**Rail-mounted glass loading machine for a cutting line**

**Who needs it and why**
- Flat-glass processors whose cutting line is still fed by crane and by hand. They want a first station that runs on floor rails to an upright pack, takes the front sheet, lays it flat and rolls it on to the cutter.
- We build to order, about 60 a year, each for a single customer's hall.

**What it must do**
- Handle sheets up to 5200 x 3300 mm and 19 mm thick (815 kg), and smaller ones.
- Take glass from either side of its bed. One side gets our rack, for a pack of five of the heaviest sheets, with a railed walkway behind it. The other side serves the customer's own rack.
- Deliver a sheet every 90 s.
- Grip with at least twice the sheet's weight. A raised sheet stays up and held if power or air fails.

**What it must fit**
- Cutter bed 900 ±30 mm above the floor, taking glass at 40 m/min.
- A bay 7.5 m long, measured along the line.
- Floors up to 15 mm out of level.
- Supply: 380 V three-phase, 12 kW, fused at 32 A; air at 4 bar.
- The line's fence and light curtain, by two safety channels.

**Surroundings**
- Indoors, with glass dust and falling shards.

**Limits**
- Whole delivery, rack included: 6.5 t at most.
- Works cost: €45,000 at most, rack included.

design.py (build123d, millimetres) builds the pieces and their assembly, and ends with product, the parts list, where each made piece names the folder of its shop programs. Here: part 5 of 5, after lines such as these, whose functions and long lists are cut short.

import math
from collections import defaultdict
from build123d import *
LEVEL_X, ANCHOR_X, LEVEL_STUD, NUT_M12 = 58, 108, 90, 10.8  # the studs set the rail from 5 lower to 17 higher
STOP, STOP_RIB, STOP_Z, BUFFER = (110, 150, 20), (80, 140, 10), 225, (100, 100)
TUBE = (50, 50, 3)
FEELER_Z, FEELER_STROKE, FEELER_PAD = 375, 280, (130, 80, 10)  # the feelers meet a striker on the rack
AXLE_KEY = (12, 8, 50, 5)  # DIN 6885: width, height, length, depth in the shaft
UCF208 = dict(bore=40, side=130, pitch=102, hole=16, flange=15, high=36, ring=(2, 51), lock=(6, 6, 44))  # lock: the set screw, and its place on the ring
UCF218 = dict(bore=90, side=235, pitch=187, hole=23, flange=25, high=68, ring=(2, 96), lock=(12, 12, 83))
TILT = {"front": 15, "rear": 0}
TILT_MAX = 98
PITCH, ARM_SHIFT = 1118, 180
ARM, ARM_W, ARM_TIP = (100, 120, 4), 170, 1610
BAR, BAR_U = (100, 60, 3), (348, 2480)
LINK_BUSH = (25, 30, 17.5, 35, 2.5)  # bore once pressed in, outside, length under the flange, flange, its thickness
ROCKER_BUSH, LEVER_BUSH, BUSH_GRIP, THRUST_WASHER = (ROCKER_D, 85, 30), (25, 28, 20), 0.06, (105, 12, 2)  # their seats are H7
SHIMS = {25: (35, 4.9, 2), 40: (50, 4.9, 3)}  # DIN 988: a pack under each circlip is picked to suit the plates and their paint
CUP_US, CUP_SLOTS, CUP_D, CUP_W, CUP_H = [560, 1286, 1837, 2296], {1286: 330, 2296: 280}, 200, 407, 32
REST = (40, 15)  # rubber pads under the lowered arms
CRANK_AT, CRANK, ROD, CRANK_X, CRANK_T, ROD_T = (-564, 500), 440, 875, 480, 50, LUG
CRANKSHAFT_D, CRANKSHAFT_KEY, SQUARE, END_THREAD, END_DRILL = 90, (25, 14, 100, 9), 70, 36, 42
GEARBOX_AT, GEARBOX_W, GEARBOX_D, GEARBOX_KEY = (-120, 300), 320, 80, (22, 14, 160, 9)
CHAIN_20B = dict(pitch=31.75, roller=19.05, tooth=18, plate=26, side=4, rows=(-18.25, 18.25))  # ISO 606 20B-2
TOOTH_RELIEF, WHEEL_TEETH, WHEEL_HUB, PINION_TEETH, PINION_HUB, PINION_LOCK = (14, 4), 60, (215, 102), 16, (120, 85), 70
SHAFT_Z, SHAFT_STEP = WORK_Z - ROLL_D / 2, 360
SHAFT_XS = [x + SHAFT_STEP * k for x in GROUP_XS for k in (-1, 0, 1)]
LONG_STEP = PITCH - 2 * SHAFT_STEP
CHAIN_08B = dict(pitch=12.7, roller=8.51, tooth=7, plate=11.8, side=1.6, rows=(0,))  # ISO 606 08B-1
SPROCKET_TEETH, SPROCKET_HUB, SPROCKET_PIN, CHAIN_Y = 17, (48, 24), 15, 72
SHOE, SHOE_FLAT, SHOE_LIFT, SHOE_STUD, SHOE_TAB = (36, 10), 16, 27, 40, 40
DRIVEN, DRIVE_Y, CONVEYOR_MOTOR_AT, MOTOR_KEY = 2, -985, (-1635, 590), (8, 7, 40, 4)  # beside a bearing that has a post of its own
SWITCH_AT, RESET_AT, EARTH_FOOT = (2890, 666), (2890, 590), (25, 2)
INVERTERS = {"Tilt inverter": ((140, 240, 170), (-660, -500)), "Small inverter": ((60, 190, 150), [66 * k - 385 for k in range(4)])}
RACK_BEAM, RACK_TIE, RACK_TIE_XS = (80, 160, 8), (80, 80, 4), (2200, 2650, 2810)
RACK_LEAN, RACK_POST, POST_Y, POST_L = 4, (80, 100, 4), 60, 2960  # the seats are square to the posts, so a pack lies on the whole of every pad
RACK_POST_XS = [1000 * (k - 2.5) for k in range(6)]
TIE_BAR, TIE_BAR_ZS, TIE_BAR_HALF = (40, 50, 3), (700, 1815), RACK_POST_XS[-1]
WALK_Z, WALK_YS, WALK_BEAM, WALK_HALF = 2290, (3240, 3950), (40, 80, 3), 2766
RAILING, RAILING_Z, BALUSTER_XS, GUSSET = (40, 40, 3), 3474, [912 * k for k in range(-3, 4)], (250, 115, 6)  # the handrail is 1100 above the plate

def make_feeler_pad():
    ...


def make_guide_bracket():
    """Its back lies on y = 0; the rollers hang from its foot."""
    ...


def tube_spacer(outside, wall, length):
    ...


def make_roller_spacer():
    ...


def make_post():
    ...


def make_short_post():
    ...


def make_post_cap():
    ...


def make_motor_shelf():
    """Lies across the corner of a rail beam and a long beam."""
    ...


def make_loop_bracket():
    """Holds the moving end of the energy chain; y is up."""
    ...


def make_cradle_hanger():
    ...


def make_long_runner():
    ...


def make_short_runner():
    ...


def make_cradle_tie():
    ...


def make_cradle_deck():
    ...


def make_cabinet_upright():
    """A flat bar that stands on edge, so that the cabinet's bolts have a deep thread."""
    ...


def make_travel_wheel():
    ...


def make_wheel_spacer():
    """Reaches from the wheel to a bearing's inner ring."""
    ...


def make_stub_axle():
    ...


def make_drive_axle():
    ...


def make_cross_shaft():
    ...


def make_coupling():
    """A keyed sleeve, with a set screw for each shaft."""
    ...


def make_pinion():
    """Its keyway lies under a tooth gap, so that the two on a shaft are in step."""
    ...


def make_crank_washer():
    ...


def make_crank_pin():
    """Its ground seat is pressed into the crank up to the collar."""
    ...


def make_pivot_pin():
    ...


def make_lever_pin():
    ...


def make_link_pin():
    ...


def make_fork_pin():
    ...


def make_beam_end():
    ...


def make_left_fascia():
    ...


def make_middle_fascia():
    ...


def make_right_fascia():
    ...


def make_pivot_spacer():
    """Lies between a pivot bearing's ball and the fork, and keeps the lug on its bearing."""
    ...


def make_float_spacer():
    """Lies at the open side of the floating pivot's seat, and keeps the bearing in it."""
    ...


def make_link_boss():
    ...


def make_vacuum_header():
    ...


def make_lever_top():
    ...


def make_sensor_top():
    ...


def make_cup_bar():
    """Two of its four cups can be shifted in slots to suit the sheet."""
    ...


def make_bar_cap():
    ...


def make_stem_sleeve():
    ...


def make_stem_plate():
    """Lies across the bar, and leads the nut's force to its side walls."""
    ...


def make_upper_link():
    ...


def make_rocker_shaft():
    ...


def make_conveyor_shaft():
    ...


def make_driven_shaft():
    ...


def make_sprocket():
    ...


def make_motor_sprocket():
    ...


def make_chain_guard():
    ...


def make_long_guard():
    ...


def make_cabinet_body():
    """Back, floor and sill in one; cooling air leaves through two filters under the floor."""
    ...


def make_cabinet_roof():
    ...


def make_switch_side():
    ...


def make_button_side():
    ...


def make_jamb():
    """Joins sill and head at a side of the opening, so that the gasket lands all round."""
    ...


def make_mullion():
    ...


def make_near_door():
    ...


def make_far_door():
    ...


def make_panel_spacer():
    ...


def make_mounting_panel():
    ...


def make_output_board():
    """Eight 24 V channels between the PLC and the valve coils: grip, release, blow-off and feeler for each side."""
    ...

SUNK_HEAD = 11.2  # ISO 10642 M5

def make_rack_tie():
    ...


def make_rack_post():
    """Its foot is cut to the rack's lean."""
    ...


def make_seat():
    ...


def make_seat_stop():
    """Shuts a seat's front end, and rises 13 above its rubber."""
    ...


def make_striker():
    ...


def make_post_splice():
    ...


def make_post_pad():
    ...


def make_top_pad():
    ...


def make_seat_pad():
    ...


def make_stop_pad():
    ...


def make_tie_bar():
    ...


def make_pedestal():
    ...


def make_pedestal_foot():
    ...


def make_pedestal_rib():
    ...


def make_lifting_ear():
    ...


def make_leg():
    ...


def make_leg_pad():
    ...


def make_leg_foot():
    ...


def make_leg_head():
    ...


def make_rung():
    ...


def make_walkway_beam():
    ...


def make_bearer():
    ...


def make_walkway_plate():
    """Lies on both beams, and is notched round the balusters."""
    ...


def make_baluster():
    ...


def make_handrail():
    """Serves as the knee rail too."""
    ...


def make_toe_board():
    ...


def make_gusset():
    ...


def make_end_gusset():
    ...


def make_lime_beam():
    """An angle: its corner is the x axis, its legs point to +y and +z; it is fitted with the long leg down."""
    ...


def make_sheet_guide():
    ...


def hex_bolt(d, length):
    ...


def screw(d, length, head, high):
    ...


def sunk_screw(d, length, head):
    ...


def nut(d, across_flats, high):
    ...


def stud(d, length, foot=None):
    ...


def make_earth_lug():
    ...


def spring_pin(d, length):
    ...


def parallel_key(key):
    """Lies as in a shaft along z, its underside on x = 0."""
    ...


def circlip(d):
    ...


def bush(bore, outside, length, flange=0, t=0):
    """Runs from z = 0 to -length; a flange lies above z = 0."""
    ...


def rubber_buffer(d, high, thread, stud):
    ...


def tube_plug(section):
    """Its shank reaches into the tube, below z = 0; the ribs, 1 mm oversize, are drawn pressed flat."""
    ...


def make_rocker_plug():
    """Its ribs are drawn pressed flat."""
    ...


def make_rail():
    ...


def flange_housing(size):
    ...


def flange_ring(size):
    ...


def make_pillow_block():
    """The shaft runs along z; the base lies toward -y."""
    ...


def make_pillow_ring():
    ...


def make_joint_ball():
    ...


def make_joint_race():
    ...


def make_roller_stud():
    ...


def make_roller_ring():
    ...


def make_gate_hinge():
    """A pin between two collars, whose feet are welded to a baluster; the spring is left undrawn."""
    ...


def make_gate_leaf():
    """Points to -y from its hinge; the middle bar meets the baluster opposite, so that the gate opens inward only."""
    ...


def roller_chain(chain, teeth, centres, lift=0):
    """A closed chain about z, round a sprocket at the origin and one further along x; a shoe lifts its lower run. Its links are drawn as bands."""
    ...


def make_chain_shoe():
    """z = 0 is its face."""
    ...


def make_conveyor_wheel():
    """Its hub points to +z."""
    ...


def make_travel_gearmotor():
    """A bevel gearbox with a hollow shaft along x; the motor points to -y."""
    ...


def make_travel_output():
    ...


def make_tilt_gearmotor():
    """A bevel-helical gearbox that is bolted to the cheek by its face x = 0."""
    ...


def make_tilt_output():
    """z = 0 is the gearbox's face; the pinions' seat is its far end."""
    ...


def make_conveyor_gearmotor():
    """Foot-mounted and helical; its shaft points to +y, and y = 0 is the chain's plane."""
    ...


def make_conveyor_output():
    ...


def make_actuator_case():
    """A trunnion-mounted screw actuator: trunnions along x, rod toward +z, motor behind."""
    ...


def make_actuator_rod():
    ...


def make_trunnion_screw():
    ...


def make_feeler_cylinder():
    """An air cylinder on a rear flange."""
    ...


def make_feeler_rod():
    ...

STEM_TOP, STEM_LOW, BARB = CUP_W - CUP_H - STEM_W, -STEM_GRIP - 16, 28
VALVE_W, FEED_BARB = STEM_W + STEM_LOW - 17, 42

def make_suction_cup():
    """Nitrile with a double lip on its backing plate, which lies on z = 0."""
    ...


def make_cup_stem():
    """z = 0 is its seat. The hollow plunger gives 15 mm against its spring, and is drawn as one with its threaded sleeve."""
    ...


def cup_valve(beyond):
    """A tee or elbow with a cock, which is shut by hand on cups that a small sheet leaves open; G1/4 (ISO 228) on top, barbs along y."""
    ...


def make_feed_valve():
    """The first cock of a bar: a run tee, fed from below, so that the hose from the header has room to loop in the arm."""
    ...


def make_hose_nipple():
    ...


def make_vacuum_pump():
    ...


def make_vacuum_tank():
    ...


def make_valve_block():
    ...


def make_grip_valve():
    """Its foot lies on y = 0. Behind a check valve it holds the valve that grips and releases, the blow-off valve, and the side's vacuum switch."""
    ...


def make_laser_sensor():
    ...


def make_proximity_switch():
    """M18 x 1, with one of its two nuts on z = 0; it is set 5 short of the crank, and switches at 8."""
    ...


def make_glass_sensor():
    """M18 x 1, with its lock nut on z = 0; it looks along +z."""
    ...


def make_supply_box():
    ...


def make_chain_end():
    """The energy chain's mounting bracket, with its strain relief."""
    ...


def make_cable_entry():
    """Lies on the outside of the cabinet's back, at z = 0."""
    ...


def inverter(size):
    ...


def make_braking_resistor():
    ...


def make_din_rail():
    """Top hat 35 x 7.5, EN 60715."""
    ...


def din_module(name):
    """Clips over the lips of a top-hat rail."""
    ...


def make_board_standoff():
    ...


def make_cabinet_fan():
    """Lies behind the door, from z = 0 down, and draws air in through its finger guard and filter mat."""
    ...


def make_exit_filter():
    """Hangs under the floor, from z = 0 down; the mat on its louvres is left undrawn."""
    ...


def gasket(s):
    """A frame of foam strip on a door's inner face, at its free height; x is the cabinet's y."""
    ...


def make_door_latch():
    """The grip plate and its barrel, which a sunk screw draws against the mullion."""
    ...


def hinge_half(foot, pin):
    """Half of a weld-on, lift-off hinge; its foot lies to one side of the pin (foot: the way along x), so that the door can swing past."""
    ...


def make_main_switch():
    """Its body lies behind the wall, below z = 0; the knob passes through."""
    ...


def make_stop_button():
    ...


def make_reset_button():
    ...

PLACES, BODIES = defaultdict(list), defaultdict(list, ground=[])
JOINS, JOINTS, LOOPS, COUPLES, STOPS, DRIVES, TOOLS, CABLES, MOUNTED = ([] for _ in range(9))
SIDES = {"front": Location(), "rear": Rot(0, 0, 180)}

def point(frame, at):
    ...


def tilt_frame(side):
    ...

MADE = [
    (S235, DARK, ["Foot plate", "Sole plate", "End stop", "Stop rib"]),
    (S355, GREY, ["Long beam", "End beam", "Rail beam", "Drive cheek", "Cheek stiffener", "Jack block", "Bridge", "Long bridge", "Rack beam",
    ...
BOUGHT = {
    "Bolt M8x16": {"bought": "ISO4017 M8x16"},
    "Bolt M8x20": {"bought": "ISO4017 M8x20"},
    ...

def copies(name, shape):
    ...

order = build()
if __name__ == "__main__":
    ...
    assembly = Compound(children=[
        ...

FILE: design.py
        *copies("Post", make_post()),  # Post
        *copies("Short post", make_short_post()),  # Short post
        *copies("Post cap", make_post_cap()),  # Post cap
        *copies("Feeler pad", make_feeler_pad()),  # Feeler pad
        *copies("Motor shelf", make_motor_shelf()),  # Motor shelf
        *copies("Loop bracket", make_loop_bracket()),  # Loop bracket
        *copies("Cradle hanger", make_cradle_hanger()),  # Cradle hanger
        *copies("Long runner", make_long_runner()),  # Long runner
        *copies("Short runner", make_short_runner()),  # Short runner
        *copies("Cradle tie", make_cradle_tie()),  # Cradle tie
        *copies("Cradle deck", make_cradle_deck()),  # Cradle deck
        *copies("Cabinet upright", make_cabinet_upright()),  # Cabinet upright
        *copies("Beam end", make_beam_end()),  # Beam end
        *copies("Left fascia", make_left_fascia()),  # Left fascia
        *copies("Middle fascia", make_middle_fascia()),  # Middle fascia
        *copies("Right fascia", make_right_fascia()),  # Right fascia
        *copies("Vacuum header", make_vacuum_header()),  # Vacuum header
        *copies("Lever top", make_lever_top()),  # Lever top
        *copies("Sensor top", make_sensor_top()),  # Sensor top
        *copies("Link boss", make_link_boss()),  # Link boss
        *copies("Mullion", make_mullion()),  # Mullion
        *copies("Mounting panel", make_mounting_panel()),  # Mounting panel
        *copies("Panel spacer", make_panel_spacer()),  # Panel spacer
        *copies("Rack tie", make_rack_tie()),  # Rack tie
        *copies("Rack post", make_rack_post()),  # Rack post
        *copies("Seat stop", make_seat_stop()),  # Seat stop
        *copies("Seat", make_seat()),  # Seat
        *copies("Striker", make_striker()),  # Striker
        *copies("Post splice", make_post_splice()),  # Post splice
        *copies("Tie bar", make_tie_bar()),  # Tie bar
        *copies("Pedestal", make_pedestal()),  # Pedestal
        *copies("Pedestal foot", make_pedestal_foot()),  # Pedestal foot
        *copies("Pedestal rib", make_pedestal_rib()),  # Pedestal rib
        *copies("Lifting ear", make_lifting_ear()),  # Lifting ear
        *copies("Leg", make_leg()),  # Leg
        *copies("Leg pad", make_leg_pad()),  # Leg pad
        *copies("Leg foot", make_leg_foot()),  # Leg foot
        *copies("Leg head", make_leg_head()),  # Leg head

        *copies("Rung", make_rung()),  # Rung
        *copies("Walkway beam", make_walkway_beam()),  # Walkway beam
        *copies("Bearer", make_bearer()),  # Bearer
        *copies("Walkway plate", make_walkway_plate()),  # Walkway plate
        *copies("Baluster", make_baluster()),  # Baluster
        *copies("Toe board", make_toe_board()),  # Toe board
        *copies("Handrail", make_handrail()),  # Handrail
        *copies("Gusset", make_gusset()),  # Gusset
        *copies("End gusset", make_end_gusset()),  # End gusset
        *copies("Sheet guide", make_sheet_guide()),  # Sheet guide
        *copies("Cabinet body", make_cabinet_body()),  # Cabinet body
        *copies("Cabinet roof", make_cabinet_roof()),  # Cabinet roof
        *copies("Switch side", make_switch_side()),  # Switch side
        *copies("Button side", make_button_side()),  # Button side
        *copies("Jamb", make_jamb()),  # Jamb
        *copies("Near door", make_near_door()),  # Near door
        *copies("Far door", make_far_door()),  # Far door
        *copies("Chain guard", make_chain_guard()),  # Chain guard
        *copies("Long guard", make_long_guard()),  # Long guard
        *copies("Lime beam", make_lime_beam()),  # Lime beam
        *copies("Cup bar", make_cup_bar()),  # Cup bar
        *copies("Bar cap", make_bar_cap()),  # Bar cap
        *copies("Upper link", make_upper_link()),  # Upper link
        *copies("Guide bracket", make_guide_bracket()),  # Guide bracket
        *copies("Crank washer", make_crank_washer()),  # Crank washer
        *copies("Wheel spacer", make_wheel_spacer()),  # Wheel spacer
        *copies("Roller spacer", make_roller_spacer()),  # Roller spacer
        *copies("Stem sleeve", make_stem_sleeve()),  # Stem sleeve
        *copies("Stem plate", make_stem_plate()),  # Stem plate
        *copies("Pivot spacer", make_pivot_spacer()),  # Pivot spacer
        *copies("Float spacer", make_float_spacer()),  # Float spacer
        *copies("Stub axle", make_stub_axle()),  # Stub axle
        *copies("Drive axle", make_drive_axle()),  # Drive axle
        *copies("Crank pin", make_crank_pin()),  # Crank pin
        *copies("Pivot pin", make_pivot_pin()),  # Pivot pin
        *copies("Lever pin", make_lever_pin()),  # Lever pin
        *copies("Link pin", make_link_pin()),  # Link pin
        *copies("Fork pin", make_fork_pin()),  # Fork pin
        *copies("Cross shaft", make_cross_shaft()),  # Cross shaft
        *copies("Rocker shaft", make_rocker_shaft()),  # Rocker shaft
        *copies("Conveyor shaft", make_conveyor_shaft()),  # Conveyor shaft
        *copies("Driven shaft", make_driven_shaft()),  # Driven shaft
        *copies("Travel wheel", make_travel_wheel()),  # Travel wheel
        *copies("Coupling", make_coupling()),  # Coupling
        *copies("Pinion", make_pinion()),  # Pinion
        *copies("Sprocket", make_sprocket()),  # Sprocket
        *copies("Motor sprocket", make_motor_sprocket()),  # Motor sprocket
        *copies("Conveyor wheel", make_conveyor_wheel()),  # Conveyor wheel
        *copies("Post pad", make_post_pad()),  # Post pad
        *copies("Top pad", make_top_pad()),  # Top pad
        *copies("Seat pad", make_seat_pad()),  # Seat pad
        *copies("Stop pad", make_stop_pad()),  # Stop pad
        *copies("Output board", make_output_board()),  # Output board
        *copies("Bolt M8x16", hex_bolt(8, 16)),  # Bolt M8x16
        *copies("Bolt M8x20", hex_bolt(8, 20)),  # Bolt M8x20
        *copies("Bolt M8x30", hex_bolt(8, 30)),  # Bolt M8x30
        *copies("Bolt M8x45", hex_bolt(8, 45)),  # Bolt M8x45
        *copies("Bolt M10x20", hex_bolt(10, 20)),  # Bolt M10x20
        *copies("Bolt M10x30", hex_bolt(10, 30)),  # Bolt M10x30
        *copies("Bolt M10x40", hex_bolt(10, 40)),  # Bolt M10x40
        *copies("Bolt M14x35", hex_bolt(14, 35)),  # Bolt M14x35
        *copies("Bolt M16x40", hex_bolt(16, 40)),  # Bolt M16x40
        *copies("Bolt M16x45", hex_bolt(16, 45)),  # Bolt M16x45
        *copies("Bolt M16x70", hex_bolt(16, 70)),  # Bolt M16x70
        *copies("Bolt M20x45", hex_bolt(20, 45)),  # Bolt M20x45
        *copies("Bolt M20x55", hex_bolt(20, 55)),  # Bolt M20x55
        *copies("Screw M3x6", screw(3, 6, 5.5, 3)),  # Screw M3x6
        *copies("Screw M4x10", screw(4, 10, 7, 4)),  # Screw M4x10
        *copies("Screw M5x10", screw(5, 10, 8.5, 5)),  # Screw M5x10
        *copies("Screw M8x30", screw(8, 30, 13, 8)),  # Screw M8x30
        *copies("Screw M5x12", screw(5, 12, 8.5, 5)),  # Screw M5x12
        *copies("Screw M6x12", screw(6, 12, 10, 6)),  # Screw M6x12
        *copies("Sunk screw M5x16", sunk_screw(5, 16, SUNK_HEAD)),  # Sunk screw M5x16
        *copies("Set screw M6x6", screw(6, 6, 0, 0)),  # Set screw M6x6
        *copies("Set screw M6x10", screw(6, 10, 0, 0)),  # Set screw M6x10
        *copies("Set screw M12x12", screw(12, 12, 0, 0)),  # Set screw M12x12
        *copies("Levelling stud", stud(12, LEVEL_STUD)),  # Levelling stud
        *copies("Earth stud", stud(6, 16, EARTH_FOOT)),  # Earth stud
        *copies("Earth lug", make_earth_lug()),  # Earth lug
        *copies("Washer M8", tube_spacer(16, 3.8, 1.6)),  # Washer M8
        *copies("Washer M16", tube_spacer(30, 6.5, 3)),  # Washer M16
        *copies("Washer M20", tube_spacer(37, 8, 3)),  # Washer M20
        *copies("Nut M6", nut(6, 10, 5.2)),  # Nut M6
        *copies("Lock nut M8", nut(8, 13, 9.2)),  # Lock nut M8
        *copies("Nut M10", nut(10, 16, 8.4)),  # Nut M10
        *copies("Nut M12", nut(12, 18, NUT_M12)),  # Nut M12
        *copies("Nut M16", nut(16, 24, 14.8)),  # Nut M16
        *copies("Roller nut", nut(16, 24, 14.8)),  # Roller nut
        *copies("Switch nut", nut(18, 24, 5)),  # Switch nut
        *copies("Nut M24", nut(24, 36, 12)),  # Nut M24
        *copies("Spring pin 6x45", spring_pin(6, 45)),  # Spring pin 6x45
        *copies("Spring pin 8x100", spring_pin(8, 100)),  # Spring pin 8x100
        *copies("Spring pin 16x100", spring_pin(16, 100)),  # Spring pin 16x100
        *copies("Axle key", parallel_key(AXLE_KEY)),  # Axle key
        *copies("Pinion key", parallel_key(GEARBOX_KEY)),  # Pinion key
        *copies("Wheel key", parallel_key(CRANKSHAFT_KEY)),  # Wheel key
        *copies("Motor key", parallel_key(MOTOR_KEY)),  # Motor key
        *copies("Circlip 25", circlip(25)),  # Circlip 25
        *copies("Circlip 40", circlip(40)),  # Circlip 40
        *copies("Shim 25", tube_spacer(*SHIMS[25])),  # Shim 25
        *copies("Shim 40", tube_spacer(*SHIMS[40])),  # Shim 40
        *copies("Link bush", bush(*LINK_BUSH)),  # Link bush
        *copies("Rocker bush", bush(*ROCKER_BUSH)),  # Rocker bush
        *copies("Thrust washer", tube_spacer(*THRUST_WASHER)),  # Thrust washer
        *copies("Joint race", make_joint_race()),  # Joint race
        *copies("Joint ball", make_joint_ball()),  # Joint ball
        *copies("Lever bush", bush(*LEVER_BUSH)),  # Lever bush
        *copies("Trunnion screw", make_trunnion_screw()),  # Trunnion screw
        *copies("Tie bar plug", tube_plug(TIE_BAR)),  # Tie bar plug
        *copies("Rack beam plug", tube_plug(RACK_BEAM)),  # Rack beam plug
        *copies("Handrail plug", tube_plug(RAILING)),  # Handrail plug
        *copies("Walkway plug", tube_plug(WALK_BEAM)),  # Walkway plug
        *copies("Runner plug", tube_plug(TUBE)),  # Runner plug
        *copies("Bar plug", tube_plug(BAR)),  # Bar plug
        *copies("Arm plug", tube_plug(ARM)),  # Arm plug
        *copies("Rocker plug", make_rocker_plug()),  # Rocker plug
        *copies("Rail", make_rail()),  # Rail
        *copies("Buffer", rubber_buffer(*BUFFER, 12, 18)),  # Buffer
        *copies("Arm rest", rubber_buffer(*REST, 6, 6)),  # Arm rest
        *copies("Axle bearing", flange_housing(UCF208)),  # Axle bearing
        *copies("Axle bearing ring", flange_ring(UCF208)),  # Axle bearing ring
        *copies("Crank bearing", flange_housing(UCF218)),  # Crank bearing
        *copies("Crank bearing ring", flange_ring(UCF218)),  # Crank bearing ring
        *copies("Pillow block", make_pillow_block()),  # Pillow block
        *copies("Pillow ring", make_pillow_ring()),  # Pillow ring
        *copies("Roller stud", make_roller_stud()),  # Roller stud
        *copies("Roller ring", make_roller_ring()),  # Roller ring
        *copies("Gate hinge", make_gate_hinge()),  # Gate hinge
        *copies("Gate leaf", make_gate_leaf()),  # Gate leaf
        *copies("Tilt chain", roller_chain(CHAIN_20B, (WHEEL_TEETH, PINION_TEETH), math.dist(CRANK_AT, GEARBOX_AT))),  # Tilt chain
        *copies("Chain", roller_chain(CHAIN_08B, [SPROCKET_TEETH] * 2, SHAFT_STEP, SHOE_LIFT)),  # Chain
        *copies("Long chain", roller_chain(CHAIN_08B, [SPROCKET_TEETH] * 2, LONG_STEP, SHOE_LIFT)),  # Long chain
        *copies("Motor chain", roller_chain(CHAIN_08B, [SPROCKET_TEETH] * 2, math.dist(CONVEYOR_MOTOR_AT, (SHAFT_XS[DRIVEN], SHAFT_Z)))),  # Motor chain
        *copies("Chain shoe", make_chain_shoe()),  # Chain shoe
        *copies("Travel gearmotor", make_travel_gearmotor()),  # Travel gearmotor
        *copies("Travel output", make_travel_output()),  # Travel output
        *copies("Tilt gearmotor", make_tilt_gearmotor()),  # Tilt gearmotor
        *copies("Tilt output", make_tilt_output()),  # Tilt output
        *copies("Conveyor gearmotor", make_conveyor_gearmotor()),  # Conveyor gearmotor
        *copies("Conveyor output", make_conveyor_output()),  # Conveyor output
        *copies("Actuator case", make_actuator_case()),  # Actuator case
        *copies("Actuator rod", make_actuator_rod()),  # Actuator rod
        *copies("Feeler cylinder", make_feeler_cylinder()),  # Feeler cylinder
        *copies("Feeler rod", make_feeler_rod()),  # Feeler rod
        *copies("Suction cup", make_suction_cup()),  # Suction cup
        *copies("Cup stem", make_cup_stem()),  # Cup stem
        *copies("Feed valve", make_feed_valve()),  # Feed valve
        *copies("Cup valve", cup_valve(BARB)),  # Cup valve
        *copies("End valve", cup_valve(0)),  # End valve
        *copies("Near hinge", hinge_half(1, True)),  # Near hinge
        *copies("Far hinge", hinge_half(-1, True)),  # Far hinge
        *copies("Hinge socket", hinge_half(1, False)),  # Hinge socket
        *copies("Hose nipple", make_hose_nipple()),  # Hose nipple
        *copies("Vacuum pump", make_vacuum_pump()),  # Vacuum pump
        *copies("Vacuum tank", make_vacuum_tank()),  # Vacuum tank
        *copies("Valve block", make_valve_block()),  # Valve block
        *copies("Grip valve", make_grip_valve()),  # Grip valve
        *copies("Laser sensor", make_laser_sensor()),  # Laser sensor
        *copies("Proximity switch", make_proximity_switch()),  # Proximity switch
        *copies("Glass sensor", make_glass_sensor()),  # Glass sensor
        *copies("Supply box", make_supply_box()),  # Supply box
        *copies("Chain end", make_chain_end()),  # Chain end
        *copies("Cable entry", make_cable_entry()),  # Cable entry
        *copies("Tilt inverter", inverter(INVERTERS["Tilt inverter"][0])),  # Tilt inverter
        *copies("Small inverter", inverter(INVERTERS["Small inverter"][0])),  # Small inverter
        *copies("Braking resistor", make_braking_resistor()),  # Braking resistor
        *copies("DIN rail", make_din_rail()),  # DIN rail
        *copies("Breaker", din_module("Breaker")),  # Breaker
        *copies("Motor breaker", din_module("Motor breaker")),  # Motor breaker
        *copies("Contactor", din_module("Contactor")),  # Contactor
        *copies("Tilt breaker", din_module("Tilt breaker")),  # Tilt breaker
        *copies("Small breaker", din_module("Small breaker")),  # Small breaker
        *copies("Fuse module", din_module("Fuse module")),  # Fuse module
        *copies("Relay", din_module("Relay")),  # Relay
        *copies("Terminal strip", din_module("Terminal strip")),  # Terminal strip
        *copies("PLC", din_module("PLC")),  # PLC
        *copies("Safety relay", din_module("Safety relay")),  # Safety relay
        *copies("Power supply", din_module("Power supply")),  # Power supply
        *copies("Board standoff", make_board_standoff()),  # Board standoff
        *copies("Cabinet fan", make_cabinet_fan()),  # Cabinet fan
        *copies("Exit filter", make_exit_filter()),  # Exit filter
        *copies("Near gasket", gasket(-1)),  # Near gasket
        *copies("Far gasket", gasket(1)),  # Far gasket
        *copies("Door latch", make_door_latch()),  # Door latch
        *copies("Main switch", make_main_switch()),  # Main switch
        *copies("Stop button", make_stop_button()),  # Stop button
        *copies("Reset button", make_reset_button()),  # Reset button
        *copies("Panel nut", nut(22, 28, 6)),  # Panel nut
    ])

    product = {
        "name": "Rail-mounted glass loading machine",
        "yearly": 60,
        "pieces": {**{name: {"folder": name.lower().replace(" ", "_"), "material": material, "finish": finish} for material, finish, names in MADE for name in names}, **BOUGHT},
        "bodies": BODIES,
        "joins": JOINS,  # set screws, and the bolts of drives and bearings, go in with threadlocker, which is not listed
        "joints": sorted(JOINTS, key=lambda j: j["on"] not in ("ground", "carriage") and 1 + (not j["on"].endswith("arms"))),
        "loops": LOOPS,
        "couples": COUPLES,
        "stops": STOPS,
        "drives": DRIVES,
        "tools": TOOLS,
        # Supply, 380 V 3-phase, fused 32 A at the site (12 kW): floor box, energy chain, "supply" (5 x 6 mm2), main switch, breaker 25 A, and from there in 4 mm2:
        #   Contactors 1 and 2 in series, which the safety relay drops and watches, and behind them:
        #     a 16 A breaker and 2.5 mm2 for each tilt inverter, 5.5 kW, whose braking resistor on the chassis takes the 14 kJ of lowering a sheet ("front resistor", "rear resistor"):
        #       front and rear tilt motor, 4 kW 8.6 A (13 A peak); "front tilt", "rear tilt" (4 x 2.5 mm2, brake pair, encoder pairs)
        #     a 10 A breaker and 1.5 mm2 for small inverters 1 and 2, 2.2 kW each:
        #       travel motor, 1.5 kW 3.6 A (5.4 A peak); "travel" (4 x 1.5 mm2, brake pair, encoder pairs)
        #       conveyor motor, 1.5 kW 3.6 A; "conveyor" (4 x 1.5 mm2)
        #     a 10 A breaker and 1.5 mm2 for small inverters 3 and 4:
        #       reach actuators, 1.5 kW 3.6 A; "front reach", "rear reach" (4 x 1.5 mm2, brake pair, encoder pairs, limit switch pairs)
        #     the spring brakes are rectified from the motors' supply, are let off by their inverter's brake relay, and close when the contactors drop
        #   Motor breaker 1, through contactor 3, which stays on in a stop so that the glass is held: vacuum pump, 1.1 kW 2.8 A; "pump" (4 x 1.5 mm2)
        #   Motor breaker 2: power supply, 24 V 10 A, to the fuse module, and by its six ways through the terminal strip:
        #     2 A: PLC 0.5 A, with a bus cable to each inverter, where the encoders end, and an output for the coil of contactor 3
        #     2 A: safety relay 0.15 A. Its inputs are the stop button (two channels), the line's fence and light curtain, and the reset button.
        #       It drops contactors 1 and 2, each inverter's safe torque off (a cable to each), and the valve block's exhaust valve ("valves"), which vents feelers and blow-off
        #     1 A: two filter fans, 0.2 A each, which blow 100 m3/h in, out through the floor's filters, and with the walls keep 480 W of losses to 10 K
        #     1 A: three laser sensors ("front ranger", "rear ranger", "eye"), four proximity switches ("flat", "up"), two reed switches ("feeler"), all to PLC inputs
        #     1 A: the tank's vacuum switch ("valves"), and for each side its vacuum switch and the ultrasonic sensor that finds the front sheet ("front grip", "rear grip")
        #     2 A: output board, 8 x 0.125 A: for each side the feeler's coil ("valves"), and the grip, release and blow-off coils ("front grip", "rear grip").
        #       Release and blow-off have their plus from a relay that the side's "flat" switch drives, so no fault of board or PLC lets go of a raised sheet
        #   "line": the bus to the cutter's desk, and two safety channels from the line's fence and light curtain, which keep people from chains and arms
        # Earth: the supply's core goes to the strip's earth terminals, and from there to each motor and to studs on panel, cabinet, doors and chassis.
        # Air, 4 bar: floor box, energy chain, valve block, feelers and blow-off. Vacuum, -80 kPa: pump, tank, valve block, grip valve, header, a cock behind each cup.
        #   The grip valve rides on the tilt beam and keeps its position without current; its check valve holds the cups if the hose at the pivot fails.
        #   Its switch reads the header, so one open cup stops the lift; its hand override frees a sheet in the rack. Twenty cups hold 25 kN in shear
        "cables": CABLES,
        "order": order,
        "stands": False,
        "mounted": MOUNTED,  # held by floor anchors, which are left undrawn
        "show": [
            {"move": {"front tilt": -TILT["front"], "rear tilt": 90 + RACK_LEAN, "travel": 400}, "seconds": 2},
            {"move": {"rear tilt": 90 + RACK_LEAN, "rear reach": 45, "rear feeler": FEELER_STROKE, "travel": 586}, "seconds": 0.7},  # the feeler meets the striker
            {"move": {"rear tilt": 90 + RACK_LEAN, "rear reach": 45, "rear feeler": 135, "travel": 731}, "seconds": 0.5},  # the cups meet a full pack
            {"move": {"rear tilt": 90 + RACK_LEAN, "rear reach": 15, "rear feeler": 135, "travel": 731}, "seconds": 0.4},  # the links lift the sheet over the seats' stops
            {"move": {"rear tilt": 90 + RACK_LEAN, "rear reach": 15, "rear feeler": 0, "travel": 550}, "seconds": 0.8},
            {"move": {"rear tilt": 0, "rear reach": 15, "travel": 0}, "seconds": 2},
            {"move": {"rear tilt": 0, "rear reach": 0}, "seconds": 0.4},
            {"move": {"conveyor": -1080}, "seconds": 1.2, "steady": True},
            {"move": {"front tilt": TILT_MAX - TILT["front"], "front reach": 60, "front feeler": FEELER_STROKE, "travel": -900}, "seconds": 1.8},
            {"move": {"front tilt": 0, "front reach": 0, "front feeler": 0, "travel": 0}, "seconds": 1.8},
        ],
        "carries": [
            {"on": [f"Conveyor wheel-{k + 1}" for k in range(len(PLACES["Conveyor wheel"]))], "newtons": 8000},  # a sheet 5200 x 3300 x 19
            {"on": [f"Seat pad-{k + 1}" for k in range(len(RACK_POST_XS))], "newtons": 40000},  # a pack of five such sheets
            {"on": ["Walkway plate-2"], "newtons": 1500},
        ],
        "spec": {
            "grams": 5_300_000,  # an estimate: 3.9 t for the loader, the rest for rails, rack and walkway
            "volts": 380,
            "watts": 12000,
            "flows": [{"of": "air", "bar": 0.8, "in": point(tilt_frame(side), (ARM_SHIFT, CUP_US[-1], CUP_W - CUP_H + 13)),
                       "out": point(tilt_frame(side), (ARM_SHIFT, CUP_US[-1] - BARB + 2, VALVE_W)), "bore": 5} for side in SIDES],
        },
    }
